Builders of electronics placement machines need a small geared DC motor with position feedback to turn a nozzle or drive a small rack. Several units stand side by side on a moving head, so each must be slim and light. Moves are short and frequent, without detents at low speed. The axis need not hold when power is off. The air is dry indoor air at 10 to 40 °C.

The host locates the motor in a 6.5 mm bore, 1 mm deep, and holds it with four M1.6 screws on a 9.5 mm circle. One host gear, on one side, meshes with an 11-tooth output pinion: module 0.3, 20°, profile shift +0.12. That gear's face lies 11 to 16 mm ahead of the mounting face. The host supplies 12 V and 5 V, limits current, and has solder lands laid out to suit the lead.

Volume is 5,000 a year. The maker is a small-drives works with machining, gear cutting, presswork, welding, moulding, casting, sintering, heat treatment and electronics assembly, in house or at regular suppliers, and trade sources for motor components.

| Need | Target |
|---|---|
| Output torque | 0.15 N·m continuous, 0.3 N·m for 5 s |
| Speed at continuous torque | 700°/s |
| Motor rating | 12 V, 3 W |
| Feedback | at least 1,000 steps per output turn, with direction |
| Backlash | at most 3° |
| Diameter | at most 15 mm |
| Length behind mounting face, without free lead | at most 85 mm |
| Mass | at most 60 g |
| Free lead | at least 25 mm |
| Running life | at least 800 h |
| Other shaft loads | 12 N across at 6 mm from the face; 8 N along; 100 N push at fitting |
| Handling | 50 N across the rear end; 20 N pull on the lead |
| Cost, with the host's drive stage | €95 |

# The design

**1. The single host gear sets the bearing loads**

At 0.15 N·m the 3.3 mm pitch circle carries 2 × 150 / 3.3 / cos 20° = 97 N; at peak, 193 N. The force acts 13.75 mm ahead of the mounting face. This is far more than the 12 N side load, so the tooth force sizes the shaft and its bearings.

**2. Thirteen millimetres, not fifteen**

The M1.6 threads on their 9.5 mm circle reach 11.1 mm across. A 13 mm body leaves 0.95 mm outside them, behind its edge chamfer. Filling the 15 mm allowance would raise the estimated 53 g to about 53 × (15/13)² = 71 g, over the limit.

**3. A brushed motor without iron in the rotor**

A brushless motor would outlast brushes, but needs three phase conductors, rotor-position decoding and a six-switch drive. The cost aim includes that drive, and 800 h is within reach of carbon brushes, so I choose a brushed motor on a four-switch bridge. A slotted iron rotor would cog at low speed, so the winding is self-supporting.

An 8 × 26 mm magnet stands still on a brass core. The winding turns round it, 8.4 mm inside and 9.6 mm outside, with 0.2 mm of air on each side. The steel tube returns 69 µWb each way through 1.5 × 26 mm of wall: 1.8 T. A 1 mm wall would need 2.65 T, beyond mild steel.

The 6.4 ohm winding gives an estimated 7.5 mN·m/A. At 3.9 mN·m and 8,000 rpm it needs 6.3 V of back-EMF plus 3.3 V of resistive drop while cold, which leaves room in 12 V for warm copper.

**4. Three small planetary stages**

Friction in the output bushes takes about a quarter of the torque, so the shaft needs 0.15 / 0.75 = 0.2 N·m. The ratio must be at least 0.2 / (0.0039 × 0.75) = 68.4, taking 75% gear efficiency. With 11-tooth suns and a 34-tooth ring, each stage gives 45:11 and three give 68.5:1.

- Two such stages would need about 14.5 mN·m from the motor, and a magnet 3.7 times as long. That adds some 67 mm and breaks the length limit.
- Offset spur gears would put the whole output torque, 0.3 / 0.75 = 0.4 N·m at peak, on one mesh: 100 N at a 4 mm radius. Three planets share it, with 39 N on each pin.

Module 0.3 is the finest our hobs cut. The sum 11 + 34 divides by three, so three planets space evenly. The ring teeth are broached in the housing itself, leaving 0.9 mm of wall outside their roots; a separate ring gear would have to share that wall. The broach must pass right through, so the front flange is a separate piece, laser welded on afterwards.

The two inner carriers float on their planets. Planets run on bought 1 mm hardened pins, pressed to stand 1.8 mm out.

**5. A pinion cut in the shaft, and plain bushes**

The pinion's nominal tip circle is 3.97 mm, so its teeth are cut in a 4 mm shaft. A separate pinion on a 1.5 mm shaft would stress that shaft to 97 × 2.75 / 0.331 = 806 MPa at rated torque, and twice that at peak.

The bush centres are 5.4 mm apart and the tooth force overhangs by 14.45 mm. At peak the rear bush carries 193 × 14.45 / 5.4 = 516 N and the front one 709 N. A 4 × 9 mm ball bearing overlaps the mounting threads, which leave 7.9 mm clear, and thinner ones cannot carry 709 N. PTFE-lined bushes can: 709 / (4 × 3) = 59 MPa against 140 MPa for the lining. The price is friction, an estimated quarter of the torque when one gear loads the shaft.

Shaft bending at the front bush is 226 MPa rated and 451 MPa peak, in hardened 420 stainless steel.

**6. Keeping the motor pinion central**

Threads alone would let the motor sit off centre in the ring gear. A brass adapter ring therefore has two pilots, each with 0.02 mm of play, and its M12 × 0.35 and M7 × 0.35 threads only clamp. The gearhead joint has the weaker thread locker, so it opens first.

**7. Commutator and brushes in 13 mm**

Seven copper segments are moulded into a glass-filled PPS hub, then turned together to 3.6 mm. Copper-graphite carbons sit on bronze leaves. The holder is turned to time the brushes before the tube is staked over it.

**8. Feedback on the fast shaft**

On the output, 1,000 steps would need 250 pole pairs. On the motor shaft, five pole pairs and two Hall latches give 20 edges a turn, or 20 × 68.46 = 1,369 per output turn.

One five-track flex carries everything: two wide tracks for the motor, and three narrow ones for 5 V and the two channels. Resin behind the board buries the solder joints and two ears on the film. There is no brake, since none is asked for, and no shaft seal in dry air.

**Making 5,000 a year**

- Shafts, flange, housing, carriers, core, adapter ring and tube are turned or cut from stock. The tube and adapter ring need no hardening.
- Suns, planets and motor pinion are hobbed on the bar, parted off and hardened. Their teeth run from end to end, with no shoulder to stop the hob.
- Segments, leaves, terminals, shims and washers are stamped from strip.
- Front plate, hub and brush holder are moulded round their metal parts, which saves machined fits and fasteners. The cap is moulded with 0.5° of draft.
- Magnets, winding, carbons, bushes, dowels, flex and resin are bought.

**Assembly and service**

1. Mould the front plate between core and tube; fit the bushes; bond and magnetise the magnet.
2. Mould the hub on shaft and segments, true the track, bond the winding and weld its seven taps.
3. Insert the rotor from the rear and press on the collar that sets its end play.
4. Fit the brush holder over the commutator with the carbons held apart, time it and stake it.
5. Fit the adapter ring, motor pinion and encoder magnet. Solder flex and board, bond the cap and pot it.
6. Weld flange to housing and blacken them. Fit bushes, shims and shaft, then press on the output carrier.
7. Load the stages from the output backwards, add the thrust washer and screw the gearhead to the motor.

The gearhead can be removed for greasing. The potted motor is replaced whole, worn brushes included.

**Check against the brief**

- Continuous torque: not shown. By estimate 0.0039 × 68.5 × 0.75 = 0.2 N·m reaches the shaft, and bush friction leaves 0.2 × 0.75 = 0.15 N·m at the host gear, with nothing to spare. A 20 mm magnet, good for 3 mN·m, would leave about 0.12 N·m there. The friction is only estimated, and must be measured before magnet length and current limit are fixed for release.
- Peak torque: within the motor's reach by estimate, but not shown for the output pinion. 0.3 N·m at the host gear takes 0.4 N·m at the shaft, and 0.4 / (68.5 × 0.75) = 7.8 of the motor's 14 mN·m at stall. The host's current limit is therefore 7.8 / 7.5 = 1.04 A. With 39 N on it, a pin bends at 39 × 1.15 / 0.098 = 458 MPa. The planets' teeth bend at about 145 MPa and press on the sun's at about 1,050 MPa, which hardened steel bears for 5 s. The output pinion works harder: over the host gear's 5 mm its teeth bend at about 182 / (5 × 0.3 × 0.25) = 485 MPa, and press on a steel rack at about 1,590 MPa, and on a round steel gear at more. Its hardness must be worked out for that before release. Gear life is to be tested.
- Speed: met by estimate with 0.15 N·m at the host gear, 701°/s, also with the copper 80 K hotter. That adds 31% to the 6.4 ohm, and the motor then needs 6.3 + 4.4 = 10.7 V. All 12 V would give 701 × 7.6 / 6.3 = 846°/s, against 700°/s. With a 20 mm magnet and a 12 ohm winding it would slow to about 630°/s on 12 V, even cold.
- Rating: 12 V is met. The rated point gives 0.0039 × 838 = 3.3 W, where a 20 mm magnet would give 2.5 W. Whether the winding stands 3.3 W continuously in air at 40 °C is to be tested.
- Feedback: met, 1,369 steps with direction, for 1,000 asked.
- Backlash: to be tested. Pin play of 0.05 mm and tooth play of 0.04 mm at 3.45 mm radius give 1.5°; the earlier stages bring it to about 2°.
- Diameter: met, 13.1 mm at the cap, under 15 mm.
- Length: met, 75.5 + 3.5 = 79 mm of 85 mm.
- Mass: met by estimate, 53 g against 60 g.
- Free lead: met, 30 mm; the least is 25 mm.
- Mounting and pinion: met in nominal size, with a 6.5 × 0.8 mm pilot, four M1.6 threads on 9.5 mm, and full-depth teeth that cover the host gear's face from 11 to 16 mm. The pilot's sliding fit is still to be toleranced.
- Life: to be tested; the carbons should last about 1,000 h, against 800 h. Wear of the output bushes, at 30 MPa and 0.025 m/s, must first be worked out from the supplier's data.
- Other shaft loads: 12 N across is met, well below the tooth load. The 8 N and 100 N axial loads pass through shims to the flange; to be tested.
- Handling: to be tested. 50 N on the cap puts about 92 MPa in the brass nose. A 20 N pull puts about 0.2 MPa on the buried film.
- Cost: not costed; parts, labour and drive stage must be added up against the €95. The brushed motor, moulded-in joints and stamped parts serve it.

design.py (build123d, millimetres) builds the pieces and their assembly, and ends with product, the parts list, where each made piece names the folder of its shop programs. Its other words: bodies: what moves as one, the first standing still; joins: how the copies of a body hold; joints: a tree, each at 0 in the pose drawn; couples: gears, screws, belts and cables; cables: drawn only; order: each copy with the way it comes from, and how far; show: about six seconds of the product at work; stands: false if it is held, hung or bolted down; mounted: what a wall, door or bench holds; planet: wheels on a carrier; part_of: the larger machine; in_place: wound, tied or threaded where it sits; yearly: how many are made in a year; spec: the ratings, loads, sizes and flows of such a product; drives: what moves each axis; tools: tool points with their payload. Part 1 of 2:

FILE: design.py
"""Micro gearmotor, 13 mm: ironless DC motor, three planetary stages, Hall encoder and flex lead.

Every piece is drawn along its own z, which points to the rear of the unit.
Names that end in _AT are stations along the main axis, from the gearhead's front face.
"""
import math

from build123d import *


# ---- Body
BODY_D = 13
GEARHEAD_L = 24.2
FLANGE_L, FLANGE_EDGE = 6.5, 0.4
RING_L = 1.4
MOTOR_L = 40.6
PLATE_D, PLATE_L = 12.9, 2.5
CAP_D, CAP_L, CAP_R = 13.1, 9.3, 0.7
EDGE = 0.1  # broken edge at each seam
LEAD = 0.3  # lead-in of spigots and threads
SMALL_LEAD = 0.15  # lead-in on the small parts
DRAFT, BLEND = 0.5, 0.3  # degrees of draft and inside radius on mouldings

# ---- Fits, on the diameter
RUN, OUTPUT_RUN = 0.03, 0.02  # play in the motor's bushes and in the output bushes
PILOT_PLAY = 0.02  # at each of the two pilots that centre the motor in the ring gear
BOND, MOULDED = 0.05, 0.1  # play of a bonded seat, and what each moulded face may stray
PRESS, PIN_PRESS, BUSH_PRESS, HEX_PRESS = 0.02, 0.016, 0.025, 0.04
END_PLAY, STAND_OFF = 0.05, 0.15  # along the axis: at running faces, and between faces that must not meet

# ---- Output shaft
SHAFT_D = 4
STUB_D, SHOULDER_R = 3, 0.2  # the rear journal, and the radius at its shoulder
JOURNAL_D, REAR_JOURNAL_D = SHAFT_D - OUTPUT_RUN, STUB_D - OUTPUT_RUN
SHAFT_OUT = 16.5
PINION_MODULE, PINION_TEETH, PINION_SHIFT = 0.3, 11, 0.12
PINION_L = 5.5  # at full depth; the gaps run out behind it
HOB_D, HOB_SWING = 16, 25  # the run-out is an arc of the hob, over so many degrees
OUTPUT_ANGLE = 14
HEX_AF = 2.5  # drives the shaft from its carrier
SHIM_D, SHIM_BORE, SHIM_T = 5.1, 3.4, 0.2  # the rear one is picked by thickness to set the end play
BUSH_D, REAR_BUSH_D, BUSH_L, BUSH_STRAY = 5.5, 4.5, 3, 0.25  # ISO 3547 wrapped bushes, and how much longer or shorter they come

# ---- Front flange
PILOT_D, PILOT_L = 6.5, 0.8
MOUNT_PCD, MOUNT_HOLES, MOUNT_D, MOUNT_PITCH = 9.5, 4, 1.6, 0.35
MOUNT_DEPTH, MOUNT_DRILLED = 4, 5
SPIGOT_D, SPIGOT_L, RECESS_D, RECESS_L = 11.6, 2.5, 10, 1.1
CHAMBER_D = 5.2  # the bore between the bushes; its corner is cut square, so that the front shim lies flat
REAR_SEAT_L = BUSH_L + BUSH_STRAY + 2 * END_PLAY  # the land that takes the thrust; the longest bush stays under both its faces

MODULE, PRESSURE_ANGLE, BACKLASH = 0.3, 20, 0.02
GEAR_TEETH, GEAR_SHIFT = 11, 0.29  # suns and planets alike; the ring has the same shift
RING_TEETH, RING_TIP_D, RING_ROOT_D = 34, 9.9, 11.2
GEAR_D = MODULE * (GEAR_TEETH + 2 + 2 * GEAR_SHIFT)
STAGE_RATIO = 1 + RING_TEETH / GEAR_TEETH
RATIO = STAGE_RATIO**3
PLANETS, PIN_D, PIN_L, OUTPUT_PIN_L = 3, 1, 3, 4  # ISO 8734, 0.25 longer or shorter
PIN_OUT = 1.8  # the press ram lands on the carrier and leaves this much standing, so a pin's tolerance stays inside its hole
PIN_PCD = MODULE * (RING_TEETH - GEAR_TEETH)
PLANET_W, PLANET_BORE = 2, 1.05
CARRIER_D, CARRIER_T, OUTPUT_CARRIER_T = 9.5, 1.5, 2.5
SUN_L = CARRIER_T + PLANET_W
THRUST_D, THRUST_BORE, THRUST_T = 11.3, 4.6, 0.3
RING_THREAD_D, NOSE_D, FINE_PITCH = 12, 7, 0.35  # DIN 13-2 M12 x 0.35 and M7 x 0.35, each five turns deep
RELIEF_W, NOSE_RELIEF_W, RELIEF_DEPTH = 0.6, 1.1, 0.3  # every thread runs out into such a relief
RING_PILOT_D, RING_PILOT_L = 12.1, 0.9  # centres the adapter ring in the housing's mouth
NOSE_PILOT_D, NOSE_PILOT_L, NOSE_SEAT_L = 6.2, 1.5, 1.3  # centres the motor's nose in the adapter ring
SPANNER_PCD, SPANNER_D, SPANNER_DEPTH = 9.2, 1, 1.5  # two holes for a pin spanner

# ---- Motor
TUBE_BORE, TUBE_SEAT_D, TUBE_SEAT_L = 10, 12.2, 5
STAKES, STAKE_ANGLE, STAKE_FROM_RIM = 6, 15, 0.7
STAKE_R, STAKE_DEPTH = 0.55, 0.25
PLATE_SPIGOT_L = 2
TUBE_LIP, TUBE_GROOVE_D, TUBE_GROOVE_W = 0.6, 10.8, 0.8  # the front plate's hold in the tube
SCALLOPS, SCALLOP_D, SCALLOP_DEPTH, SCALLOP_L = 6, 1.5, 0.3, 1.8  # keep the tube from turning on the plate
NOSE_L, NOSE_RECESS_D, NOSE_RECESS_L = 5, 4.4, 1.4
CORE_BODY_D, CORE_BODY_L, CORE_WAIST_D, CORE_WAIST_W, CORE_D = 8, 5.5, 6.8, 1.5, 4.6
MAGNET_D, MAGNET_L = 8, 26  # 138 uWb a pole, 0.59 T in the winding
COIL_BORE, COIL_D, COIL_CLEAR, TAP_D = 8.4, 9.6, 0.6, 0.2
COIL_HEAD, VALLEY = 0.8, 0.08  # where the turns fold back, and the crease between two sections
ROTOR_D, ROTOR_FLAT = 1.5, 0.2
ROTOR_SHAFT_D = ROTOR_D - RUN
COLLAR_BORE = ROTOR_SHAFT_D - PIN_PRESS
MOTOR_BUSH_D, MOTOR_BUSH_L, MOTOR_BUSH_FLANGE_D, MOTOR_BUSH_FLANGE_T = 3, 2.5, 4, 0.5
WASHER_D, WASHER_BORE, WASHER_T = 3.4, 1.6, 0.2
COLLAR_D, COLLAR_L, MOTOR_PINION_L = 3, 1, 2.3
HUB_BOSS_D, HUB_BOSS_L, HUB_T, HUB_RIM_D, HUB_RIM_T, HUB_NOTCH_D = 3.4, 0.5, 1.7, 9.4, 0.8, 1
HUB_KEY_L = 1.5  # flat on the shaft under the hub
HUB_COLLAR_D, HUB_COLLAR_L, HUB_NOSE_L, HUB_NOSE_LEAD = 5.2, 0.8, 1.3, 0.4  # they bury the two ends of each segment
SEGMENTS, TRACK_D, SKIM, UNDERCUT = 7, 3.6, 0.05, 0.1  # stock for truing the track, and how far the gaps lie under it
SEGMENT_T, SEGMENT_W, SEGMENT_L, SEGMENT_R, RISER_D = 0.35, 1.3, 4.3, 0.3, 7.6
TOE_W, TOE_NECK, TOE_L, TOE_ANGLE = 0.6, 0.3, 0.65, 45  # the hook at a segment's free end
BRUSH_T, BRUSH_W, BRUSH_R, BRUSH_TIP = 0.07, 2.2, 0.5, 1.2
BRUSH_PRELOAD = 18  # degrees: 1.2 mm and 0.16 N at the commutator, and half of that once 0.6 mm of carbon is worn
CARBON_W, CARBON_H, CARBON_LEAD = 1.2, 1.4, 0.2  # four times as wide as a gap of the commutator
TENON_W, TENON_L, TENON_H = 0.8, 1.2, 0.3  # locates the carbon in its leaf
TERMINAL_PITCH, TERMINAL_T, TERMINAL_W, TAIL_W, TAIL_OUT = 7.7, 0.3, 1.4, 0.6, 0.6
ANCHOR_W, ANCHOR_L = 0.8, 0.6  # the terminal's waist in the holder
HOLDER_BORE, HOLDER_T, HOLDER_HOLE = 10.2, 1.1, 4.4  # the hole passes the sleeve that spreads the carbons
HOLDER_SPIGOT_BORE, NOTCH_W, NOTCH_DEPTH = 9.3, 1.1, 0.4

# ---- Encoder and cap
SENSOR_D, SENSOR_T, YOKE_T, YOKE_HUB_D, YOKE_CLEAR = 6.6, 1.4, 0.6, 3, 0.7
YOKE_BOSS_D, YOKE_BOSS_L = 4, 1.3  # shuts the holder's hole against carbon dust
HALL_R, HALL_H, HALL_GAP = 2.75, 1.1, 0.5
BOARD_D, BOARD_T, TAIL_HOLE = 10.8, 0.8, 0.9
BACK_YOKE_D, BACK_YOKE_T, BACK_YOKE_CUT = 9, 0.3, 1.3
KEY_D, KEY_L, KEY_PLAY = 1.2, 7, 0.2  # clocks board and cap on the brush holder
CAP_MOUTH_D, CAP_WAIST_L = 12.9, 1.1
CAP_BORE, CAP_END_T = 11.3, 1
CAP_RIBS, RIB_T, RIB_DEPTH, RIB_CLEAR, RIB_BORE = 4, 0.6, 0.8, 0.3, 10.1
CAP_SLOT = (8.6, 3.2)  # passes the flex, and the needle that fills the cap
BOOT = [(0, 9.2, 3.8), (1.5, 8, 2.4), (3.5, 7.5, 1.4)]  # strain relief: behind the cap, width, height

# ---- Flex lead
FLEX_W, PAD_L, FLARE_L, TIP_CORNER = 6.5, 3.2, 1.5, 0.6
FILM_T, TRACK_T, PAD_T = 0.12, 0.05, 0.1
TRACKS = [(-2.2, 1.1), (-1.05, 0.45), (0, 0.45), (1.05, 0.45), (2.2, 1.1)]  # off centre, width
PADS = [(-2.45, 1.6), (-1.05, 0.9), (0, 0.9), (1.05, 0.9), (2.45, 1.6)]
FLEX_R, FLEX_FOOT = 1, 3.3  # bend and soldered foot on the board
EAR_OUT, EAR_W, EAR_UP = 0.4, 0.8, 2.4  # two ears of the film anchor it in the resin
FLEX_WAY = [(3.6, 0.3, 0.7), (7.2, 0.7, 1.2), (10.8, 0.7, 1.1), (14.4, 0.2, 0.2), (18.2, -0.6, -1.4), (21.8, -1.6, -3.3), (27.7, -4, -6.1)]  # from the strain relief: back, aside, up

# ---- Stations along the axis
AXIS_Z = CAP_D / 2
CHAMBER_AT = BUSH_L - PILOT_L
RECESS_AT = FLANGE_L + SPIGOT_L - RECESS_L
REAR_SEAT_AT = RECESS_AT - REAR_SEAT_L
REAR_BUSH_AT = REAR_SEAT_AT + END_PLAY  # pressed up to an anvil that stands on the thrust face
SHOULDER_AT = REAR_SEAT_AT - SHIM_T - END_PLAY
OUTPUT_CARRIER_AT = RECESS_AT + SHIM_T
STAGE_L = CARRIER_T + PLANET_W + 2 * END_PLAY
PLANETS_AT = [OUTPUT_CARRIER_AT + OUTPUT_CARRIER_T + END_PLAY + k * STAGE_L for k in range(3)]  # output stage first
CARRIERS_AT = [OUTPUT_CARRIER_AT] + [at - END_PLAY - CARRIER_T for at in PLANETS_AT[1:]]
TEETH_AT = FLANGE_L + SPIGOT_L + EDGE
THRUST_AT = PLANETS_AT[2] + PLANET_W + END_PLAY
ADAPTER_AT = THRUST_AT + THRUST_T + STAND_OFF
MOTOR_AT = GEARHEAD_L + RING_L
NOSE_AT = MOTOR_AT - NOSE_L
FRONT_BUSH_AT = NOSE_AT + NOSE_RECESS_L
TUBE_AT = MOTOR_AT + PLATE_L
PLATE_END_AT = TUBE_AT + PLATE_SPIGOT_L
MAGNET_AT = MOTOR_AT + CORE_BODY_L
CORE_END_AT = MAGNET_AT + MAGNET_L
COLLAR_AT = FRONT_BUSH_AT - MOTOR_BUSH_FLANGE_T - WASHER_T - COLLAR_L
ROTOR_AT = COLLAR_AT - MOTOR_PINION_L
HUB_AT = CORE_END_AT + MOTOR_BUSH_FLANGE_T + WASHER_T + END_PLAY
HUB_FACE_AT = HUB_AT + HUB_BOSS_L + HUB_T
COIL_AT = PLATE_END_AT + COIL_CLEAR
SEGMENT_AT = HUB_FACE_AT - SEGMENT_T
CAP_AT = MOTOR_AT + MOTOR_L
HOLDER_AT = CAP_AT - TUBE_SEAT_L
BRUSH_AT = HOLDER_AT + LEAD
YOKE_AT = CAP_AT + YOKE_CLEAR
ROTOR_END_AT = YOKE_AT + YOKE_T + SENSOR_T
BOARD_AT = ROTOR_END_AT + HALL_GAP + HALL_H
BOARD_BACK_AT = BOARD_AT + BOARD_T
END_AT = CAP_AT + CAP_L

# ---- Lengths that follow
HOUSING_L = GEARHEAD_L - FLANGE_L
ADAPTER_L = MOTOR_AT - ADAPTER_AT
TUBE_L = CAP_AT - TUBE_AT
CORE_L = CORE_END_AT - NOSE_AT
CORE_WAIST_Z = NOSE_L + (PLATE_L + PLATE_SPIGOT_L - CORE_WAIST_W) / 2
SCALLOP_R = (TUBE_BORE - SCALLOP_D) / 2 + SCALLOP_DEPTH
ROTOR_L = ROTOR_END_AT - ROTOR_AT
HUB_KEY_Z = HUB_AT + HUB_BOSS_L - ROTOR_AT
COIL_L = HUB_FACE_AT - HUB_RIM_T - COIL_AT
HOLDER_D = TUBE_SEAT_D - MOULDED
HOLDER_L = TUBE_SEAT_L - STAND_OFF
HOLDER_SPIGOT_D = CAP_BORE - 2 * MOULDED
TERMINAL_L = BOARD_BACK_AT + TAIL_OUT - BRUSH_AT
BRUSH_REACH = (TERMINAL_PITCH - TERMINAL_T) / 2
FLEX_IN = END_AT + BOOT[-1][0] - BOARD_BACK_AT  # from the board to the end of the strain relief
LEAF_Y = TRACK_D / 2 + CARBON_H
BAR_R = TRACK_D / 2 + SKIM - SEGMENT_T / 2  # to the middle of a segment's thickness
TRACK_Z = SEGMENT_T + HUB_COLLAR_L + STAND_OFF  # where the trued track begins on a segment

UP = (Align.CENTER, Align.CENTER, Align.MIN)


def polar(r, angle):
    return r * math.cos(math.radians(angle)), r * math.sin(math.radians(angle))


def lean(length):
    """What the draft takes off a wall over that length."""
    return length * math.tan(math.radians(DRAFT))


def rims(part, *places):
    """The round edges about the axis at each (diameter, z)."""
    return [e for e in part.edges().filter_by(GeomType.CIRCLE) for d, z in places
            if abs(2 * e.radius - d) < 0.004 and (e.arc_center - Vector(0, 0, z)).length < 0.004]


def flank(module, teeth, shift, thinning, root_d, tip_d):
    """An involute flank from root to tip: radius, and angle from the middle of the tooth."""
    alpha = math.radians(PRESSURE_ANGLE)
    base = module * teeth / 2 * math.cos(alpha)
    half = (math.pi / 2 + 2 * shift * math.tan(alpha) - thinning / module) / teeth + math.tan(alpha) - alpha
    start = max(base, root_d / 2)
    radii = [root_d / 2] * (root_d / 2 < base) + [start + (tip_d / 2 - start) * f for f in (0, 0.1, 0.3, 0.6, 1)]
    rolls = [math.acos(min(base / r, 1)) for r in radii]
    return [(r, math.degrees(half - math.tan(roll) + roll)) for r, roll in zip(radii, rolls)]


def toothed(side, teeth, turn=0):
    """The outline of a wheel with that flank; the first tooth lies at the angle turn."""
    pitch = 360 / teeth
    (root, foot), (tip, top) = side[0], side[-1]
    radial = abs(side[1][1] - foot) < 1e-6
    with BuildSketch() as wheel:
        with BuildLine():
            for k in range(teeth):
                mid = turn + k * pitch
                for way in (-1, 1):
                    points = [polar(r, mid + way * a) for r, a in side]
                    if radial:
                        Line(*points[:2])
                    Spline(*points[radial:])
                ThreePointArc(polar(tip, mid - top), polar(tip, mid), polar(tip, mid + top))
                ThreePointArc(polar(root, mid + foot), polar(root, mid + pitch / 2), polar(root, mid + pitch - foot))
        make_face()
    return wheel.sketch


GEAR_FLANK = flank(MODULE, GEAR_TEETH, GEAR_SHIFT, BACKLASH, GEAR_D - 4.5 * MODULE, GEAR_D)
SUN_HOLE_FLANK = flank(MODULE, GEAR_TEETH, GEAR_SHIFT, BACKLASH + PRESS, GEAR_D - 4.5 * MODULE - PRESS, GEAR_D - PRESS)
RING_FLANK = flank(MODULE, RING_TEETH, GEAR_SHIFT, -BACKLASH, RING_TIP_D, RING_ROOT_D)


# ================================================================ gearhead
def make_front_flange():
    """Carries both output bushes and the mounting holes; its spigot centres the housing for the weld."""
    end = FLANGE_L + SPIGOT_L
    with BuildPart() as p:
        Cylinder(BODY_D / 2, FLANGE_L, align=UP)
        with Locations((0, 0, -PILOT_L)):
            Cylinder(PILOT_D / 2, PILOT_L, align=UP)
        with Locations((0, 0, FLANGE_L)):
            Cylinder((SPIGOT_D + PRESS) / 2, SPIGOT_L, align=UP)
        with Locations((0, 0, end)):
            CounterBoreHole(REAR_BUSH_D / 2, RECESS_D / 2, RECESS_L)
        with Locations(Plane.XY.offset(-PILOT_L).reverse()):
            CounterBoreHole(CHAMBER_D / 2, BUSH_D / 2, BUSH_L, REAR_SEAT_AT + PILOT_L)
        chamfer(rims(p, (BODY_D, 0)), FLANGE_EDGE)
        chamfer(rims(p, (SPIGOT_D + PRESS, end)), LEAD)
        chamfer(rims(p, (PILOT_D, -PILOT_L)), SMALL_LEAD)
        chamfer(rims(p, (BODY_D, FLANGE_L), (RECESS_D, end), (BUSH_D, -PILOT_L), (REAR_BUSH_D, RECESS_AT)), EDGE)
        with Locations(Plane.XY.reverse()), PolarLocations(MOUNT_PCD / 2, MOUNT_HOLES):
            Hole(MOUNT_D / 2, MOUNT_DEPTH)
            Hole((MOUNT_D - MOUNT_PITCH) / 2, MOUNT_DRILLED)
    return p.part


def make_gear_housing():
    """Its bore is the ring gear of all three stages; its mouth is the seat that centres the motor."""
    seat, thread = THRUST_AT - FLANGE_L, ADAPTER_AT - FLANGE_L
    with BuildPart() as p:
        Cylinder(BODY_D / 2, HOUSING_L, align=UP)
        Cylinder(SPIGOT_D / 2, TEETH_AT - FLANGE_L, align=UP, mode=Mode.SUBTRACT)
        with Locations((0, 0, HOUSING_L)):
            CounterBoreHole((RING_THREAD_D - FINE_PITCH) / 2, RING_THREAD_D / 2, HOUSING_L - thread, HOUSING_L - seat)
            Hole(RING_PILOT_D / 2, RING_PILOT_L + STAND_OFF)
        with Locations((0, 0, thread)):
            Cylinder((RING_THREAD_D + EDGE) / 2, RELIEF_W, align=UP, mode=Mode.SUBTRACT)
        chamfer(rims(p, (BODY_D, 0), (BODY_D, HOUSING_L)), EDGE)
        chamfer(rims(p, (RING_PILOT_D, HOUSING_L)), SMALL_LEAD)
        chamfer(rims(p, (SPIGOT_D, 0)), LEAD)
        extrude(toothed(RING_FLANK, RING_TEETH), HOUSING_L, dir=(0, 0, 1), mode=Mode.SUBTRACT)
    return p.part


def make_output_shaft():
    """z = 0 is the gearhead's front face. The front journal is plain where it is bent most (226 MPa at rated torque against one wheel);
    the shoulder that takes the thrust lies close to the rear bush (180 MPa)."""
    root_d = PINION_MODULE * (PINION_TEETH - 2.5 + 2 * PINION_SHIFT)
    side = flank(PINION_MODULE, PINION_TEETH, PINION_SHIFT, BACKLASH, root_d, SHAFT_D + EDGE)
    half = 180 / PINION_TEETH
    run_out = -SHAFT_OUT + PINION_L
    with BuildPart() as gap:
        with BuildSketch(Plane.XY.offset(run_out)) as section:
            with BuildLine():
                low, high = ([polar(r, way * (half - a)) for r, a in side] for way in (-1, 1))
                Polyline(low[1], low[0], high[0], high[1])
                Spline(*low[1:])
                Spline(*high[1:])
                ThreePointArc(low[-1], (side[-1][0], 0), high[-1])
            make_face()
        face = section.sketch.face()
        extrude(face, PINION_L + LEAD, dir=(0, 0, -1))
        revolve(face, Axis(((root_d + HOB_D) / 2, 0, run_out), (0, 1, 0)), HOB_SWING)
    with BuildPart() as p:
        with Locations((0, 0, -SHAFT_OUT)):
            Cylinder(JOURNAL_D / 2, SHAFT_OUT + SHOULDER_AT, align=UP)
        Cylinder(REAR_JOURNAL_D / 2, OUTPUT_CARRIER_AT, align=UP)
        chamfer(rims(p, (JOURNAL_D, -SHAFT_OUT)), LEAD)
        chamfer(rims(p, (JOURNAL_D, SHOULDER_AT)), EDGE)
        fillet(rims(p, (REAR_JOURNAL_D, SHOULDER_AT)), SHOULDER_R)
        with BuildSketch(Plane.XY.offset(OUTPUT_CARRIER_AT)):
            RegularPolygon((HEX_AF + HEX_PRESS) / 2, 6, major_radius=False, rotation=30)
        extrude(amount=OUTPUT_CARRIER_T)
        with BuildSketch(Plane.XZ), Locations((HEX_AF / 2 - SMALL_LEAD, OUTPUT_CARRIER_AT + OUTPUT_CARRIER_T)):
            Polygon((0, 0), (HEX_AF / 2, -HEX_AF / 2), (HEX_AF / 2, 0), align=None)
        revolve(axis=Axis.Z, mode=Mode.SUBTRACT)
        with PolarLocations(0, PINION_TEETH, half):
            add(gap.part, mode=Mode.SUBTRACT)
    return p.part


def carrier_disc(thickness, hole):
    with BuildPart() as p:
        Cylinder(CARRIER_D / 2, thickness, align=UP)
        chamfer(p.edges().filter_by(GeomType.CIRCLE), EDGE)
        with Locations((0, 0, thickness)), PolarLocations(PIN_PCD / 2, PLANETS):
            CounterSinkHole((PIN_D - PIN_PRESS) / 2, PIN_D / 2 + EDGE, counter_sink_angle=90)
        extrude(hole, thickness, dir=(0, 0, 1), mode=Mode.SUBTRACT)
    return p.part


def make_output_carrier():
    with BuildSketch() as hexagon:
        RegularPolygon(HEX_AF / 2, 6, major_radius=False, rotation=30)
    return carrier_disc(OUTPUT_CARRIER_T, hexagon.sketch)


def make_carrier():
    return carrier_disc(CARRIER_T, toothed(SUN_HOLE_FLANK, GEAR_TEETH))


def gear(length):
    """A sun or planet whose teeth are chamfered at both ends to slide into mesh."""
    with BuildPart() as p:
        Cylinder(GEAR_D / 2 + EDGE, length, align=UP)
        chamfer(p.edges().filter_by(GeomType.CIRCLE), SMALL_LEAD + EDGE)
        extrude(toothed(GEAR_FLANK, GEAR_TEETH), length, dir=(0, 0, 1), mode=Mode.INTERSECT)
    return p.part


def make_sun():
    return gear(SUN_L)


def make_planet():
    with BuildPart() as p:
        add(gear(PLANET_W))
        Hole(PLANET_BORE / 2)
        chamfer(rims(p, (PLANET_BORE, PLANET_W)), EDGE)
    return p.part


def pinion_hole():
    with BuildSketch() as s:
        Circle(ROTOR_D / 2)
        with Locations((ROTOR_D / 2 - ROTOR_FLAT, 0)):
            Rectangle(ROTOR_D, ROTOR_D, align=(Align.MIN, Align.CENTER), mode=Mode.SUBTRACT)
    return s.sketch


def make_motor_pinion():
    with BuildPart() as p:
        add(gear(MOTOR_PINION_L))
        extrude(pinion_hole(), MOTOR_PINION_L, dir=(0, 0, 1), mode=Mode.SUBTRACT)
        with Locations((0, 0, MOTOR_PINION_L)):
            CounterSinkHole(ROTOR_FLAT, ROTOR_D / 2 + EDGE, counter_sink_angle=90)
    return p.part


def ring(d, bore, length, lead=0):
    with BuildPart() as p:
        Cylinder(d / 2, length, align=UP)
        Hole(bore / 2)
        if lead:
            chamfer(p.edges().filter_by(GeomType.CIRCLE), lead)
    return p.part


def make_shim():
    return ring(SHIM_D, SHIM_BORE, SHIM_T)


def make_thrust_washer():
    return ring(THRUST_D, THRUST_BORE, THRUST_T)


def make_adapter_ring():
    """Screws onto the motor's nose, up to the core's brass shoulder, and into the gear housing. The threads only clamp: two pilots centre."""
    shoulder = ADAPTER_L - RING_L
    pilot = shoulder - RING_PILOT_L
    with BuildPart() as p:
        Cylinder(RING_THREAD_D / 2, pilot - RELIEF_W, align=UP)
        Cylinder(RING_THREAD_D / 2 - RELIEF_DEPTH, pilot, align=UP)
        with Locations((0, 0, pilot)):
            Cylinder((RING_PILOT_D - PILOT_PLAY) / 2, RING_PILOT_L, align=UP)
        with Locations((0, 0, shoulder)):
            Cylinder(BODY_D / 2, RING_L, align=UP)
        with Locations((0, 0, ADAPTER_L)):
            CounterBoreHole(NOSE_PILOT_D / 2, NOSE_D / 2, ADAPTER_L - NOSE_SEAT_L)
        with Locations((0, 0, NOSE_SEAT_L)):
            Cylinder((NOSE_D + EDGE) / 2, NOSE_RELIEF_W, align=UP, mode=Mode.SUBTRACT)
        chamfer(rims(p, (RING_THREAD_D, 0)), LEAD)
        chamfer(rims(p, (BODY_D, shoulder), (BODY_D, ADAPTER_L), (RING_PILOT_D - PILOT_PLAY, pilot), (NOSE_PILOT_D, 0), (NOSE_D, ADAPTER_L)), EDGE)
        with Locations(Plane.XY.reverse()), PolarLocations(SPANNER_PCD / 2, 2):
            Hole(SPANNER_D / 2, SPANNER_DEPTH)
    return p.part


def make_output_bush():
    """Both output bushes are burnished in line once they are pressed in. At rated torque against one wheel each bears 30 MPa at 0.025 m/s; the lining stands 140."""
    return ring(BUSH_D + BUSH_PRESS, SHAFT_D, BUSH_L, EDGE)


def make_rear_bush():
    return ring(REAR_BUSH_D + BUSH_PRESS, STUB_D, BUSH_L, EDGE)


def dowel(length):
    with BuildPart() as p:
        Cylinder(PIN_D / 2, length, align=UP)
        chamfer(p.edges().filter_by(GeomType.CIRCLE), EDGE)
    return p.part


def make_planet_pin():
    return dowel(PIN_L)


def make_output_pin():
    return dowel(OUTPUT_PIN_L)


# ================================================================ motor
def make_bearing_core():
    """Piloted and threaded nose, a waisted body that the front plate is moulded round, and the sleeve that carries the magnet.
    The body is knurled on both sides of its waist, and drawn plain"""
    with BuildPart() as p:
        Cylinder((NOSE_PILOT_D - PILOT_PLAY) / 2, NOSE_PILOT_L, align=UP)
        with Locations((0, 0, NOSE_PILOT_L)):
            Cylinder(NOSE_D / 2, NOSE_L - NOSE_PILOT_L - NOSE_RELIEF_W, align=UP)
            Cylinder(NOSE_D / 2 - RELIEF_DEPTH, NOSE_L - NOSE_PILOT_L, align=UP)
        with Locations((0, 0, NOSE_L)):
            Cylinder(CORE_BODY_D / 2, CORE_BODY_L, align=UP)
        with BuildSketch(Plane.XY.offset(CORE_WAIST_Z)):
            Circle(BODY_D / 2)
            Circle(CORE_WAIST_D / 2, mode=Mode.SUBTRACT)
        extrude(amount=CORE_WAIST_W, mode=Mode.SUBTRACT)
        with Locations((0, 0, NOSE_L + CORE_BODY_L)):
            Cylinder((CORE_D - BOND) / 2, MAGNET_L, align=UP)
        with Locations(Plane.XY.reverse()):
            CounterBoreHole(MOTOR_BUSH_D / 2, NOSE_RECESS_D / 2, NOSE_RECESS_L)
        chamfer(rims(p, (NOSE_D, NOSE_PILOT_L), (NOSE_PILOT_D - PILOT_PLAY, 0)), LEAD)
        chamfer(rims(p, (CORE_D - BOND, CORE_L), (NOSE_RECESS_D, 0), (MOTOR_BUSH_D, NOSE_RECESS_L), (MOTOR_BUSH_D, CORE_L)), SMALL_LEAD)
    return p.part


def tube_blank():
    """The motor tube before it is staked."""
    with BuildPart() as p:
        Cylinder(BODY_D / 2, TUBE_L, align=UP)
        with Locations((0, 0, TUBE_L)):
            CounterBoreHole(TUBE_BORE / 2, TUBE_SEAT_D / 2, TUBE_SEAT_L)
        chamfer(rims(p, (BODY_D, 0)), (BODY_D - PLATE_D) / 2)
        chamfer(rims(p, (BODY_D, TUBE_L), (TUBE_SEAT_D, TUBE_L)), EDGE)
        with Locations((0, 0, TUBE_LIP)):
            Cylinder(TUBE_GROOVE_D / 2, TUBE_GROOVE_W, align=UP, mode=Mode.SUBTRACT)
        with PolarLocations(SCALLOP_R, SCALLOPS):
            Cylinder(SCALLOP_D / 2, SCALLOP_L, align=UP, mode=Mode.SUBTRACT)
    return p.part


def make_front_plate():
    """Moulded between core and tube, which the mould holds in line; it fills the waist, the groove and the scallops."""
    with BuildPart() as p:
        Cylinder(PLATE_D / 2, PLATE_L, align=UP)
        chamfer(rims(p, (PLATE_D, 0)), EDGE)
        Cylinder(TUBE_SEAT_D / 2, PLATE_L + PLATE_SPIGOT_L, align=UP)
        with Locations((0, 0, PLATE_L)):
            add(tube_blank(), mode=Mode.SUBTRACT)
        Hole(NOSE_D / 2)
        with Locations((0, 0, -NOSE_L)):
            add(make_bearing_core(), mode=Mode.SUBTRACT)
    return p.part


def make_motor_tube():
    """Returns the magnet's flux, 69 uWb each way, at 1.8 T if only the wall beside the magnet carried it; dents at its rear rim lock the brush holder in."""
    wall = (BODY_D - TUBE_SEAT_D) / 2
    punches = [(*polar(BODY_D / 2 + STAKE_R - STAKE_DEPTH, STAKE_ANGLE + 360 * k / STAKES), TUBE_L - STAKE_FROM_RIM) for k in range(STAKES)]
    with BuildPart() as bumps:
        with Locations(*punches):
            Sphere(STAKE_R + wall)
        Cylinder((TUBE_SEAT_D + PRESS) / 2, TUBE_L - EDGE / 4, align=UP, mode=Mode.INTERSECT)
    with BuildPart() as p:
        add(tube_blank())
        add(bumps.part)
        with Locations(*punches):
            Sphere(STAKE_R, mode=Mode.SUBTRACT)
    return p.part


def make_magnet():
    return ring(MAGNET_D, CORE_D, MAGNET_L, LEAD)


def make_motor_bush():
    """The flange bears on z = 0, and the body points to -z. A mandrel sizes the bore as the bush is pressed in."""
    d, tip = MOTOR_BUSH_D + PRESS, MOTOR_BUSH_FLANGE_T - MOTOR_BUSH_L
    with BuildPart() as p:
        with Locations((0, 0, tip)):
            Cylinder(d / 2, MOTOR_BUSH_L, align=UP)
        Cylinder(MOTOR_BUSH_FLANGE_D / 2, MOTOR_BUSH_FLANGE_T, align=UP)
        Hole(ROTOR_D / 2)
        chamfer(rims(p, (d, tip), (ROTOR_D, tip), (ROTOR_D, MOTOR_BUSH_FLANGE_T)), EDGE)
    return p.part


def make_motor_shaft():
    """One flat drives the pinion, and the hub is moulded into the other."""
    with BuildPart() as p:
        Cylinder(ROTOR_SHAFT_D / 2, ROTOR_L, align=UP)
        chamfer(p.edges().filter_by(GeomType.CIRCLE), SMALL_LEAD)
        for start, length in ((0, MOTOR_PINION_L), (HUB_KEY_Z, HUB_KEY_L)):
            with Locations((ROTOR_SHAFT_D / 2 - ROTOR_FLAT, 0, start)):
                Box(ROTOR_D, ROTOR_D, length, align=(Align.MIN, Align.CENTER, Align.MIN), mode=Mode.SUBTRACT)
    return p.part


def make_rotor_washer():
    return ring(WASHER_D, WASHER_BORE, WASHER_T)


def make_collar():
    return ring(COLLAR_D, COLLAR_BORE, COLLAR_L, EDGE)


def segment_blank():
    """One commutator bar as it goes into the mould, about the axis, its middle on +x: a riser, the bar, and a narrow toe that hooks inward."""
    knee = SEGMENT_L + TOE_NECK
    along, inward = polar(TOE_L, TOE_ANGLE)
    with BuildPart() as p:
        with BuildLine(Plane.XZ) as way:
            FilletPolyline((RISER_D / 2, SEGMENT_T / 2), (BAR_R, SEGMENT_T / 2), (BAR_R, knee), (BAR_R - inward, knee + along), radius=SEGMENT_R + SEGMENT_T / 2)
        with BuildSketch(Plane.YZ.offset(RISER_D / 2)):
            Rectangle(SEGMENT_W, SEGMENT_T, align=(Align.CENTER, Align.MIN))
        sweep(path=way.line)
        with Locations((0, 0, SEGMENT_L)), GridLocations(0, TOE_W + SEGMENT_W, 1, 2):
            Box(RISER_D, SEGMENT_W, HUB_NOSE_L, align=UP, mode=Mode.SUBTRACT)
    return p.part


def make_segment():
    """The track is trued on the moulded rotor, which leaves gaps of 0.3 mm. The winding's tap is welded to the riser."""
    with BuildPart() as p:
        add(segment_blank())
        with BuildSketch(Plane.XY.offset(TRACK_Z)):
            Circle(RISER_D / 2)
            Circle(TRACK_D / 2, mode=Mode.SUBTRACT)
        extrude(amount=SEGMENT_L, mode=Mode.SUBTRACT)
    return p.part


def make_commutator_hub():
    """Thrust boss, seat and notched rim for the winding, and the barrel that the segments lie on.
    A collar holds down their risers, and the barrel's nose their toes."""
    face, barrel_d, barrel_l = HUB_FACE_AT - HUB_AT, TRACK_D - 2 * UNDERCUT, SEGMENT_L - SEGMENT_T + HUB_NOSE_L
    with BuildPart() as p:
        Cylinder(HUB_BOSS_D / 2, HUB_BOSS_L, align=UP)
        with Locations((0, 0, HUB_BOSS_L)):
            Cylinder((COIL_BORE - MOULDED) / 2, HUB_T, align=UP)
        chamfer(rims(p, (COIL_BORE - MOULDED, HUB_BOSS_L)), LEAD)
        fillet(rims(p, (HUB_BOSS_D, HUB_BOSS_L)), BLEND)
        with BuildSketch(Plane.XY.offset(face - HUB_RIM_T)):
            Circle(HUB_RIM_D / 2)
            with PolarLocations(HUB_RIM_D / 2 + EDGE, SEGMENTS):
                Circle(HUB_NOTCH_D / 2, mode=Mode.SUBTRACT)
        extrude(amount=HUB_RIM_T)
        with Locations((0, 0, face)):
            Cylinder(HUB_COLLAR_D / 2, HUB_COLLAR_L, align=UP)
            Cylinder(barrel_d / 2, barrel_l, align=UP)
        chamfer(rims(p, (barrel_d, face + barrel_l)), HUB_NOSE_LEAD)
        with Locations((0, 0, SEGMENT_AT - HUB_AT)), PolarLocations(0, SEGMENTS):
            add(segment_blank(), mode=Mode.SUBTRACT)
        with Locations((0, 0, ROTOR_AT - HUB_AT)):
            add(make_motor_shaft(), mode=Mode.SUBTRACT)
    return p.part


def make_winding():
    """Seven sections in series, each 36 turns of 0.125 mm self-bonding wire, whose slanted turns cross in lozenges; the wires are drawn as one wall"""
    slant = math.degrees(math.atan2(COIL_L - 2 * COIL_HEAD, COIL_D))
    with BuildPart() as p:
        Cylinder(COIL_D / 2, COIL_L, align=UP)
        with Locations((0, 0, COIL_L / 2)), PolarLocations(0, SEGMENTS):
            Box(2 * COIL_L, 2 * COIL_L, TAP_D, rotation=(slant, 0, 0), mode=Mode.SUBTRACT)
        Cylinder(COIL_D / 2 - VALLEY, COIL_L, align=UP)
        Hole(COIL_BORE / 2)
        chamfer(rims(p, (COIL_BORE, 0), (COIL_BORE, COIL_L)), EDGE)
    return p.part


def make_brush():
    """The leaf spring, about the motor's axis: its foot lies on the terminal, and its arm carries the carbon over the commutator."""
    top, heel = LEAF_Y + BRUSH_T, -BRUSH_REACH
    with BuildPart() as p:
        with BuildSketch() as s:
            Polygon((BRUSH_TIP, top), (heel, top), (heel, -TERMINAL_W / 2), (heel + BRUSH_T, -TERMINAL_W / 2),
                    (heel + BRUSH_T, LEAF_Y), (BRUSH_TIP, LEAF_Y), align=None)
            fillet(s.vertices().sort_by_distance((heel, top))[0], BRUSH_R + BRUSH_T)
            fillet(s.vertices().sort_by_distance((heel + BRUSH_T, LEAF_Y))[0], BRUSH_R)
        extrude(amount=BRUSH_W)
        with BuildSketch(Plane.XZ), Locations((0, BRUSH_W / 2)):
            SlotOverall(TENON_L + BOND, TENON_W + BOND, rotation=90)
        extrude(amount=-2 * top, mode=Mode.SUBTRACT)
    return p.part


def make_carbon():
    """Copper-graphite on bare copper: it lubricates its own track, and lasts some 1000 hours. The face is hollowed to the track and chamfered at both ends."""
    with BuildPart() as p:
        with Locations((0, LEAF_Y, 0)):
            Box(CARBON_W, CARBON_H + CARBON_W / 2, BRUSH_W, align=(Align.CENTER, Align.MAX, Align.MIN))
        Hole(TRACK_D / 2)
        chamfer(p.edges().filter_by(GeomType.CIRCLE), CARBON_LEAD)
        with BuildSketch(Plane.XZ.offset(-LEAF_Y)), Locations((0, BRUSH_W / 2)):
            SlotOverall(TENON_L, TENON_W, rotation=90)
        extrude(amount=-TENON_H)
    return p.part


def terminal_outline():
    """Across and along the terminal: blade, a waist that anchors it in the holder, a shoulder under the board, and the tail."""
    waist = HOLDER_AT + HOLDER_L - HOLDER_T / 2 - BRUSH_AT
    shoulder = BOARD_AT - BRUSH_AT - STAND_OFF
    side = [(TERMINAL_W, 0), (TERMINAL_W, waist - ANCHOR_L / 2), (ANCHOR_W, waist), (TERMINAL_W, waist + ANCHOR_L / 2),
            (TERMINAL_W, shoulder), (TAIL_W, shoulder), (TAIL_W, TERMINAL_L - LEAD), (TAIL_W - LEAD, TERMINAL_L)]
    return [(w / 2, z) for w, z in side] + [(-w / 2, z) for w, z in reversed(side)]


def make_terminal():
    with BuildPart() as p:
        with BuildSketch(Plane.YZ):
            Polygon(*terminal_outline(), align=None)
        extrude(amount=TERMINAL_T / 2, both=True)
    return p.part


def make_brush_holder():
    """A skirt that the tube is staked over, a plate, and a spigot for the board and the cap.
    On the bench a pointed sleeve, 4.2 by 3.7, is pushed through the plate and opens the carbons by their chamfers;
    its point is taken off, it goes over the commutator with the holder, and it is drawn out to the rear."""
    plate, end = HOLDER_L - HOLDER_T, BOARD_AT - HOLDER_AT
    spigot = end - HOLDER_L
    with BuildPart() as p:
        with BuildSketch(Plane.XZ):
            Polygon((HOLDER_HOLE / 2, plate), (HOLDER_BORE / 2 - lean(plate), plate), (HOLDER_BORE / 2, 0),
                    (HOLDER_D / 2 - lean(HOLDER_L), 0), (HOLDER_D / 2, HOLDER_L), (HOLDER_SPIGOT_D / 2, HOLDER_L),
                    (HOLDER_SPIGOT_D / 2 - lean(spigot), end), (HOLDER_SPIGOT_BORE / 2, end),
                    (HOLDER_SPIGOT_BORE / 2 - lean(spigot), HOLDER_L), (HOLDER_HOLE / 2, HOLDER_L), align=None)
        revolve(axis=Axis.Z)
        chamfer(rims(p, (HOLDER_D - 2 * lean(HOLDER_L), 0), (HOLDER_SPIGOT_D - 2 * lean(spigot), end)), SMALL_LEAD)
        fillet(rims(p, (HOLDER_BORE - 2 * lean(plate), plate), (HOLDER_SPIGOT_BORE - 2 * lean(spigot), HOLDER_L)), BLEND)
        with BuildSketch(Plane.XY.offset(end)), Locations((0, -HOLDER_SPIGOT_BORE / 2)):
            Rectangle(KEY_D + KEY_PLAY, 2 * KEY_D)
        extrude(amount=-spigot, taper=DRAFT, mode=Mode.SUBTRACT)
        with BuildSketch(Plane.XY.offset(TUBE_SEAT_L - STAKE_FROM_RIM - NOTCH_W / 2)), PolarLocations(HOLDER_D / 2, STAKES, STAKE_ANGLE):
            Rectangle(2 * NOTCH_DEPTH, NOTCH_W)
        extrude(amount=NOTCH_W + EDGE, mode=Mode.SUBTRACT)
        with Locations((0, 0, BRUSH_AT - HOLDER_AT)), PolarLocations(TERMINAL_PITCH / 2, 2):
            add(make_terminal(), mode=Mode.SUBTRACT)
    return p.part


# ================================================================ encoder, cap and lead
def make_sensor_yoke():
    """The steel back and hub of the encoder's magnet."""
    length = YOKE_T + SENSOR_T
    with BuildPart() as p:
        Cylinder(SENSOR_D / 2, YOKE_T, align=UP)
        Cylinder((YOKE_HUB_D - BOND) / 2, length, align=UP)
        with Locations((0, 0, -YOKE_BOSS_L)):
            Cylinder(YOKE_BOSS_D / 2, YOKE_BOSS_L, align=UP)
        Hole(ROTOR_D / 2)
        chamfer(rims(p, (SENSOR_D, 0), (YOKE_BOSS_D, -YOKE_BOSS_L), (ROTOR_D, -YOKE_BOSS_L), (YOKE_HUB_D - BOND, length)), EDGE)
    return p.part


def make_sensor_magnet():
    return ring(SENSOR_D, YOKE_HUB_D, SENSOR_T, LEAD - EDGE)


def make_sensor_board():
    """The latches sit on top, towards the motor; the flex is soldered underneath."""
    with BuildPart() as p:
        with BuildSketch():
            Circle(BOARD_D / 2)
            with Locations((0, -CAP_BORE / 2)):
                Circle((KEY_D + KEY_PLAY) / 2, mode=Mode.SUBTRACT)
            with PolarLocations(TERMINAL_PITCH / 2, 2):
                Circle(TAIL_HOLE / 2, mode=Mode.SUBTRACT)
        extrude(amount=BOARD_T)
    return p.part


def back_yoke_outline():
    with BuildSketch() as s:
        Circle(BACK_YOKE_D / 2)
        with Locations((0, BACK_YOKE_CUT)):
            Rectangle(BACK_YOKE_D, BACK_YOKE_D, align=(Align.CENTER, Align.MIN), mode=Mode.INTERSECT)
        fillet(s.vertices().group_by(Axis.Y)[0], LEAD)
    return s.sketch


def make_fixed_yoke():
    """Lies behind the two latches and draws the field through them."""
    with BuildPart() as p:
        extrude(back_yoke_outline(), BACK_YOKE_T, dir=(0, 0, 1))
    return p.part


def make_rear_cap():
    """Widest at its parting line, a little behind the mouth; ribs inside back the board, and the slot has a lead-in for the flex."""
    step, floor = BOARD_BACK_AT + RIB_CLEAR - CAP_AT, CAP_L - CAP_END_T
    end_d = CAP_D - 2 * lean(CAP_L - CAP_WAIST_L)
    with BuildPart() as p:
        with BuildSketch(Plane.XZ):
            Polygon((0, floor), (CAP_BORE / 2 - lean(floor), floor), (CAP_BORE / 2, 0), (CAP_MOUTH_D / 2, 0),
                    (CAP_D / 2, CAP_WAIST_L), (end_d / 2, CAP_L), (0, CAP_L), align=None)
        revolve(axis=Axis.Z)
        fillet(rims(p, (end_d, CAP_L)), CAP_R)
        fillet(rims(p, (CAP_BORE - 2 * lean(floor), floor)), BLEND)
        chamfer(rims(p, (CAP_BORE, 0)), SMALL_LEAD)
        with BuildSketch(Plane.XY.offset(floor)), PolarLocations(RIB_BORE / 2, CAP_RIBS, 180 / CAP_RIBS):
            Rectangle(RIB_DEPTH, RIB_T, align=(Align.MIN, Align.CENTER))
        extrude(amount=step - floor, taper=DRAFT)
        with Locations((0, -CAP_BORE / 2, floor - KEY_L)):
            Cone(KEY_D / 2 - lean(KEY_L), KEY_D / 2, KEY_L, align=UP)
        with BuildSketch(Plane.XY.offset(floor)):
            SlotOverall(*CAP_SLOT)
        extrude(amount=CAP_END_T, mode=Mode.SUBTRACT)
        chamfer(p.faces().filter_by(Plane.XY).filter_by_position(Axis.Z, floor - EDGE, floor + EDGE)[0].inner_wires()[0].edges(), LEAD)
    return p.part


def flex_sections(start, end):
    """Planes across the free part of the flex, between two distances along it; those below 0 count back from the tip, and an end of 0 is the tip."""
    root = Vector(0, 0, FLEX_IN)
    points = [root] + [root + Vector(aside, up, back) for back, aside, up in FLEX_WAY]
    way = Edge.make_spline(points, [Vector(0, 0, 1), (points[-1] - points[-2]).normalized()])
    start, end = (at % (way.length + 1e-9) / way.length for at in (start, end or way.length))
    count = max(round(14 * (end - start)), 2)
    places = [min(start + (end - start) * k / count, 1) for k in range(count + 1)]
    return [Plane(way @ u, x_dir=Vector(0, 1, 0).cross(way % u), z_dir=way % u) for u in places]


def flex_inside(middle, width, under, thickness):
    """A layer of the flex from its foot on the board (z = 0) to the end of the strain relief."""
    r = FLEX_R + FILM_T / 2 + TRACK_T
    with BuildPart() as p:
        with BuildLine(Plane.YZ) as way:
            FilletPolyline((-FLEX_FOOT, r - FLEX_R), (0, r - FLEX_R), (0, FLEX_IN), radius=FLEX_R)
        with BuildSketch(Plane.XY.offset(FLEX_IN)), Locations((middle, under + thickness / 2)):
            Rectangle(width, thickness)
        sweep(path=way.line)
    return p.part


def film_inside():
    with BuildPart() as p:
        add(flex_inside(0, FLEX_W, -FILM_T / 2, FILM_T))
        with BuildSketch(Plane.XZ), Locations((0, EAR_UP)):
            RectangleRounded(FLEX_W + 2 * EAR_OUT, EAR_W, BLEND)
        extrude(amount=FILM_T / 2, both=True)
    return p.part


def flex_outside(middle, width, under, thickness, start=0, end=0, to=None):
    """A layer of the free flex; it may change evenly to another middle and width."""
    planes = flex_sections(start, end)
    with BuildPart() as p:
        for k, plane in enumerate(planes):
            here, wide = (a + (b - a) * k / (len(planes) - 1) for a, b in zip((middle, width), to or (middle, width)))
            with BuildSketch(plane), Locations((here, under + thickness / 2)):
                Rectangle(wide, thickness)
        loft()
    return p.part


def tip_corners():
    side = TIP_CORNER * math.sqrt(2)
    with BuildPart() as p:
        with Locations(flex_sections(-PAD_L, 0)[-1]), GridLocations(FLEX_W, 0, 2, 1):
            Box(side, side, side, rotation=(0, 45, 0))
    return p.part


def make_flex_film():
    with BuildPart() as p:
        add(film_inside())
        add(flex_outside(0, FLEX_W, -FILM_T / 2, FILM_T))
        add(tip_corners(), mode=Mode.SUBTRACT)
    return p.part


def make_flex_tracks():
    """Each track flares out to its pad."""
    with BuildPart() as p:
        for track, pad in zip(TRACKS, PADS):
            add(flex_inside(*track, FILM_T / 2, TRACK_T))
            add(flex_outside(*track, FILM_T / 2, TRACK_T, end=-PAD_L - FLARE_L))
            add(flex_outside(*track, FILM_T / 2, TRACK_T, start=-PAD_L - FLARE_L, end=-PAD_L, to=pad))
    return p.part


def make_flex_pads():
    with BuildPart() as p:
        for middle, width in PADS:
            add(flex_outside(middle, width, FILM_T / 2, PAD_T, start=-PAD_L))
        add(tip_corners(), mode=Mode.SUBTRACT)
    return p.part


def make_strain_relief():
    """Resin, put in last: it fills the cap behind the board, buries the joints and the flex's ears, and sets outside in a split former.
    It is too stiff a paste to pass the board's rim. z = 0 is the board's back, as for the flex."""
    out = END_AT - BOARD_BACK_AT
    with BuildPart() as p:
        for behind, width, height in BOOT:
            with BuildSketch(Plane.XY.offset(out + behind)):
                SlotOverall(width, height)
        loft()
        Cylinder(CAP_BORE / 2, out, align=UP)
        with Locations((0, 0, out - CAP_L)):
            add(make_rear_cap(), mode=Mode.SUBTRACT)
        with Locations((0, 0, BRUSH_AT - BOARD_BACK_AT)), PolarLocations(TERMINAL_PITCH / 2, 2):
            add(make_terminal(), mode=Mode.SUBTRACT)
        add([make_fixed_yoke(), film_inside(), *(flex_inside(*track, FILM_T / 2, TRACK_T) for track in TRACKS)], mode=Mode.SUBTRACT)
    return p.part


# ================================================================ assembly
def on_axis(at, turn=0):
    return Pos(at, 0, AXIS_Z) * Plane.YZ.location * Rot(0, 0, turn)


CARRIER_ANGLES = [OUTPUT_ANGLE * STAGE_RATIO**k for k in range(3)]
ROTOR_ANGLE = OUTPUT_ANGLE * RATIO
ORBITS = [[angle + 360 * k / PLANETS for k in range(PLANETS)] for angle in CARRIER_ANGLES]


def on_orbit(at, angle):
    """On the pin circle, turned so that a planet there meshes with ring and sun."""
    return on_axis(at, angle) * Pos(PIN_PCD / 2, 0, 0) * Rot(0, 0, -angle * RING_TEETH / GEAR_TEETH)

if __name__ == "__main__":
    planet, sun, carrier, shim = make_planet(), make_sun(), make_carrier(), make_shim()
    pin, output_pin = make_planet_pin(), make_output_pin()
    motor_bush, washer, segment = make_motor_bush(), make_rotor_washer(), make_segment()
    brush, carbon, terminal = make_brush(), make_carbon(), make_terminal()
    assembly = Compound(children=[
        on_axis(0) * make_front_flange(),  # Front flange-1
        on_axis(-PILOT_L) * make_output_bush(),  # Output bush-1
        on_axis(REAR_BUSH_AT) * make_rear_bush(),  # Rear bush-1
        on_axis(FLANGE_L) * make_gear_housing(),  # Gear housing-1
        on_axis(0, OUTPUT_ANGLE) * make_output_shaft(),  # Output shaft-1
        *[on_axis(at) * shim for at in (SHOULDER_AT, RECESS_AT)],  # Shim
        on_axis(OUTPUT_CARRIER_AT, OUTPUT_ANGLE) * make_output_carrier(),  # Output carrier-1
        *[on_orbit(OUTPUT_CARRIER_AT + OUTPUT_CARRIER_T + PIN_OUT - OUTPUT_PIN_L, angle) * output_pin for angle in ORBITS[0]],  # Output pin
        *[on_axis(CARRIERS_AT[k], CARRIER_ANGLES[k]) * carrier for k in (1, 2)],  # Carrier
        *[on_axis(CARRIERS_AT[k] + CARRIER_T - SUN_L, CARRIER_ANGLES[k]) * sun for k in (1, 2)],  # Sun
        *[on_orbit(CARRIERS_AT[k] + CARRIER_T + PIN_OUT - PIN_L, angle) * pin for k in (1, 2) for angle in ORBITS[k]],  # Planet pin
        *[on_orbit(at, angle) * planet for at, orbit in zip(PLANETS_AT, ORBITS) for angle in orbit],  # Planet
        on_axis(THRUST_AT) * make_thrust_washer(),  # Thrust washer-1
        on_axis(ADAPTER_AT) * make_adapter_ring(),  # Adapter ring-1
        on_axis(NOSE_AT) * make_bearing_core(),  # Bearing core-1
        on_axis(FRONT_BUSH_AT) * Rot(180, 0, 0) * motor_bush,  # Motor bush-1
        on_axis(CORE_END_AT) * motor_bush,  # Motor bush-2
        on_axis(MOTOR_AT) * make_front_plate(),  # Front plate-1
        on_axis(MAGNET_AT) * make_magnet(),  # Magnet-1
        on_axis(TUBE_AT) * make_motor_tube(),  # Motor tube-1
        on_axis(ROTOR_AT, ROTOR_ANGLE) * make_motor_shaft(),  # Motor shaft-1
        on_axis(ROTOR_AT, ROTOR_ANGLE) * make_motor_pinion(),  # Motor pinion-1
        on_axis(COLLAR_AT) * make_collar(),  # Collar-1
        *[on_axis(at) * washer for at in (COLLAR_AT + COLLAR_L, HUB_AT - WASHER_T)],  # Rotor washer
        on_axis(HUB_AT, ROTOR_ANGLE) * make_commutator_hub(),  # Commutator hub-1
        *[on_axis(SEGMENT_AT, ROTOR_ANGLE + 360 * k / SEGMENTS) * segment for k in range(SEGMENTS)],  # Segment
        on_axis(COIL_AT, ROTOR_ANGLE) * make_winding(),  # Winding-1
        on_axis(HOLDER_AT) * make_brush_holder(),  # Brush holder-1
        *[on_axis(BRUSH_AT, side) * Pos(-TERMINAL_PITCH / 2, 0, 0) * terminal for side in (0, 180)],  # Terminal
        *[on_axis(BRUSH_AT, side) * brush for side in (0, 180)],  # Brush
        *[on_axis(BRUSH_AT, side) * carbon for side in (0, 180)],  # Carbon
        on_axis(YOKE_AT) * make_sensor_yoke(),  # Sensor yoke-1
        on_axis(YOKE_AT + YOKE_T) * make_sensor_magnet(),  # Sensor magnet-1
        on_axis(BOARD_BACK_AT) * Rot(0, 180, 0) * make_sensor_board(),  # Sensor board-1
        on_axis(BOARD_BACK_AT) * make_fixed_yoke(),  # Fixed yoke-1
        on_axis(BOARD_BACK_AT) * make_flex_film(),  # Flex film-1
        on_axis(BOARD_BACK_AT) * make_flex_tracks(),  # Flex tracks-1
        on_axis(BOARD_BACK_AT) * make_flex_pads(),  # Flex pads-1
        on_axis(BOARD_BACK_AT) * make_strain_relief(),  # Strain relief-1
        on_axis(CAP_AT) * make_rear_cap(),  # Rear cap-1
    ])


def made(folder, material, finish, **more):
    return {"folder": folder, "material": material, "finish": finish, **more}


def bought(name, material, finish, **more):
    return {"bought": name, "material": material, "finish": finish, **more}


def thread(male, d, start, end):
    return {"male": male, "d": d, "pitch": FINE_PITCH, "from": [0, 0, start], "to": [0, 0, end]}


def copies(name, *numbers):
    return [f"{name}-{n}" for n in numbers]


def put(names, way, travel):
    """A step of assembly along the axis: way is 1 from the rear, -1 from the front."""
    return {"put": names, "from": [way, 0, 0], "travel": travel}


def tap(angle):
    """From the winding through a notch in the hub's rim, and in to the riser that it is welded to."""
    y, z = polar(1, angle)
    mean = (COIL_D + COIL_BORE) / 4
    way = [(COIL_AT + COIL_L, mean, X), (HUB_FACE_AT - TAP_D, mean, X), (HUB_FACE_AT + 2 * TAP_D, mean - 3 * TAP_D, [0, -y, -z]),
           (HUB_FACE_AT + TAP_D / 2, HUB_COLLAR_D / 2 + TAP_D, [0, -y, -z])]
    return {"d": TAP_D, "finish": "copper", "through": [["rotor", [at, r * y, AXIS_Z + r * z], heading] for at, r, heading in way]}


X = [1, 0, 0]
FLEX = "flex lead, polyimide, 5 tracks, tinned ends"
FLEX_PARTS = ["Flex film-1", "Flex tracks-1", "Flex pads-1"]
ALL_SEGMENTS = copies("Segment", *range(1, SEGMENTS + 1))
CARRIER_BODIES = ["output", "second carrier", "first carrier"]
PLANET_PLACES = [(k * PLANETS + n + 1, CARRIER_BODIES[k], PLANETS_AT[k], angle) for k in range(3) for n, angle in enumerate(ORBITS[k])]
MOTOR_RATED, MOTOR_RPM, EFFICIENCY = 0.0039, 8000, 0.75  # N m at 7.5 mN m per A, rpm at that load, and of the three greased stages together
BUSH_EFFICIENCY = 0.75  # of the output bushes when one wheel or rack loads the shaft; an estimate
GEAR_PEAK = 0.3  # N m at the host's gear, for 7.8 of the stalled motor's 14 mN m; the host limits the current to 1.04 A, for 5 s at most
RADIAL_LOAD, LOAD_ARM, AXIAL_LOAD = 12, 6, 8  # N at so many mm from the flange, and N along the shaft
FITTING_LOAD, HAND_LOAD, LEAD_PULL = 100, 50, 20  # N that press a hub onto the shaft, N across the cap of the mounted unit, and N on the lead
# The drive's torques are those that reach the host's gear; the shaft gets a third more, which the output bushes' friction takes
MESH_AT = PINION_L / 2 - SHAFT_OUT
MESH_LOAD = round(2000 * GEAR_PEAK / (PINION_MODULE * PINION_TEETH) / math.cos(math.radians(PRESSURE_ANGLE)))  # N on the teeth at peak torque

product = {
    "name": "13 mm DC gearmotor with pinion shaft, encoder and flex lead",
    "yearly": 5000,
    "pieces": {
        "Front flange": made("front_flange", "structural steel S355", "blackened steel"),
        "Gear housing": made("gear_housing", "alloy steel 42CrMo4", "blackened steel",
                             threads=[thread(False, RING_THREAD_D, HOUSING_L - RING_PILOT_L - STAND_OFF, ADAPTER_AT - FLANGE_L + RELIEF_W)]),
        "Output shaft": made("output_shaft", "stainless steel 420", "stainless steel"),
        "Output bush": bought("ISO 3547 wrapped bush 4 x 5.5 x 3, PTFE in sintered bronze", "sintered bronze", "bronze"),  # its steel back is not drawn
        "Rear bush": bought("ISO 3547 wrapped bush 3 x 4.5 x 3, PTFE in sintered bronze", "sintered bronze", "bronze"),
        "Shim": made("shim", "spring steel", "steel"),
        "Output carrier": made("output_carrier", "alloy steel 42CrMo4", "steel"),
        "Output pin": bought("ISO 8734 1 x 4 hardened dowel pin", "bearing steel 100Cr6", "steel"),
        "Carrier": made("carrier", "alloy steel 42CrMo4", "steel"),
        "Sun": made("sun", "stainless steel 420", "steel"),
        "Planet pin": bought("ISO 8734 1 x 3 hardened dowel pin", "bearing steel 100Cr6", "steel"),
        "Planet": made("planet", "stainless steel 420", "steel"),
        "Thrust washer": made("thrust_washer", "spring steel", "steel"),
        "Adapter ring": made("adapter_ring", "brass C360", "brass",
                             threads=[thread(True, RING_THREAD_D, 0, ADAPTER_L - RING_L - RING_PILOT_L - RELIEF_W), thread(False, NOSE_D, ADAPTER_L, NOSE_SEAT_L + NOSE_RELIEF_W)]),
        "Bearing core": made("bearing_core", "brass C360", "brass", threads=[thread(True, NOSE_D, NOSE_PILOT_L, NOSE_L - NOSE_RELIEF_W)]),
        "Motor bush": bought("sintered bronze flanged bush 1.5 x 3 x 2.5, oiled", "sintered bronze", "bronze"),
        "Front plate": made("front_plate", "PPS-GF40", "black plastic"),
        "Magnet": bought("NdFeB N38H tube magnet 8 x 4.6 x 26, diametral", "neodymium", "nickel", grams=6.5),  # magnetised once it is bonded in
        "Motor tube": made("motor_tube", "mild steel S235", "black paint", set=True),
        "Motor shaft": made("motor_shaft", "stainless steel 420", "stainless steel"),
        "Motor pinion": made("motor_pinion", "stainless steel 420", "steel"),
        "Collar": made("collar", "brass C360", "brass"),
        "Rotor washer": made("rotor_washer", "spring steel", "steel"),
        "Commutator hub": made("commutator_hub", "PPS-GF40", "black plastic"),
        "Segment": made("segment", "copper", "copper"),
        "Winding": bought("self-supporting lozenge winding 12 V 3.3 W 6.4 ohm, 7 taps", "copper", "copper", grams=2),  # comes wound and baked from a coil winder
        "Brush holder": made("brush_holder", "PPS-GF40", "black plastic"),
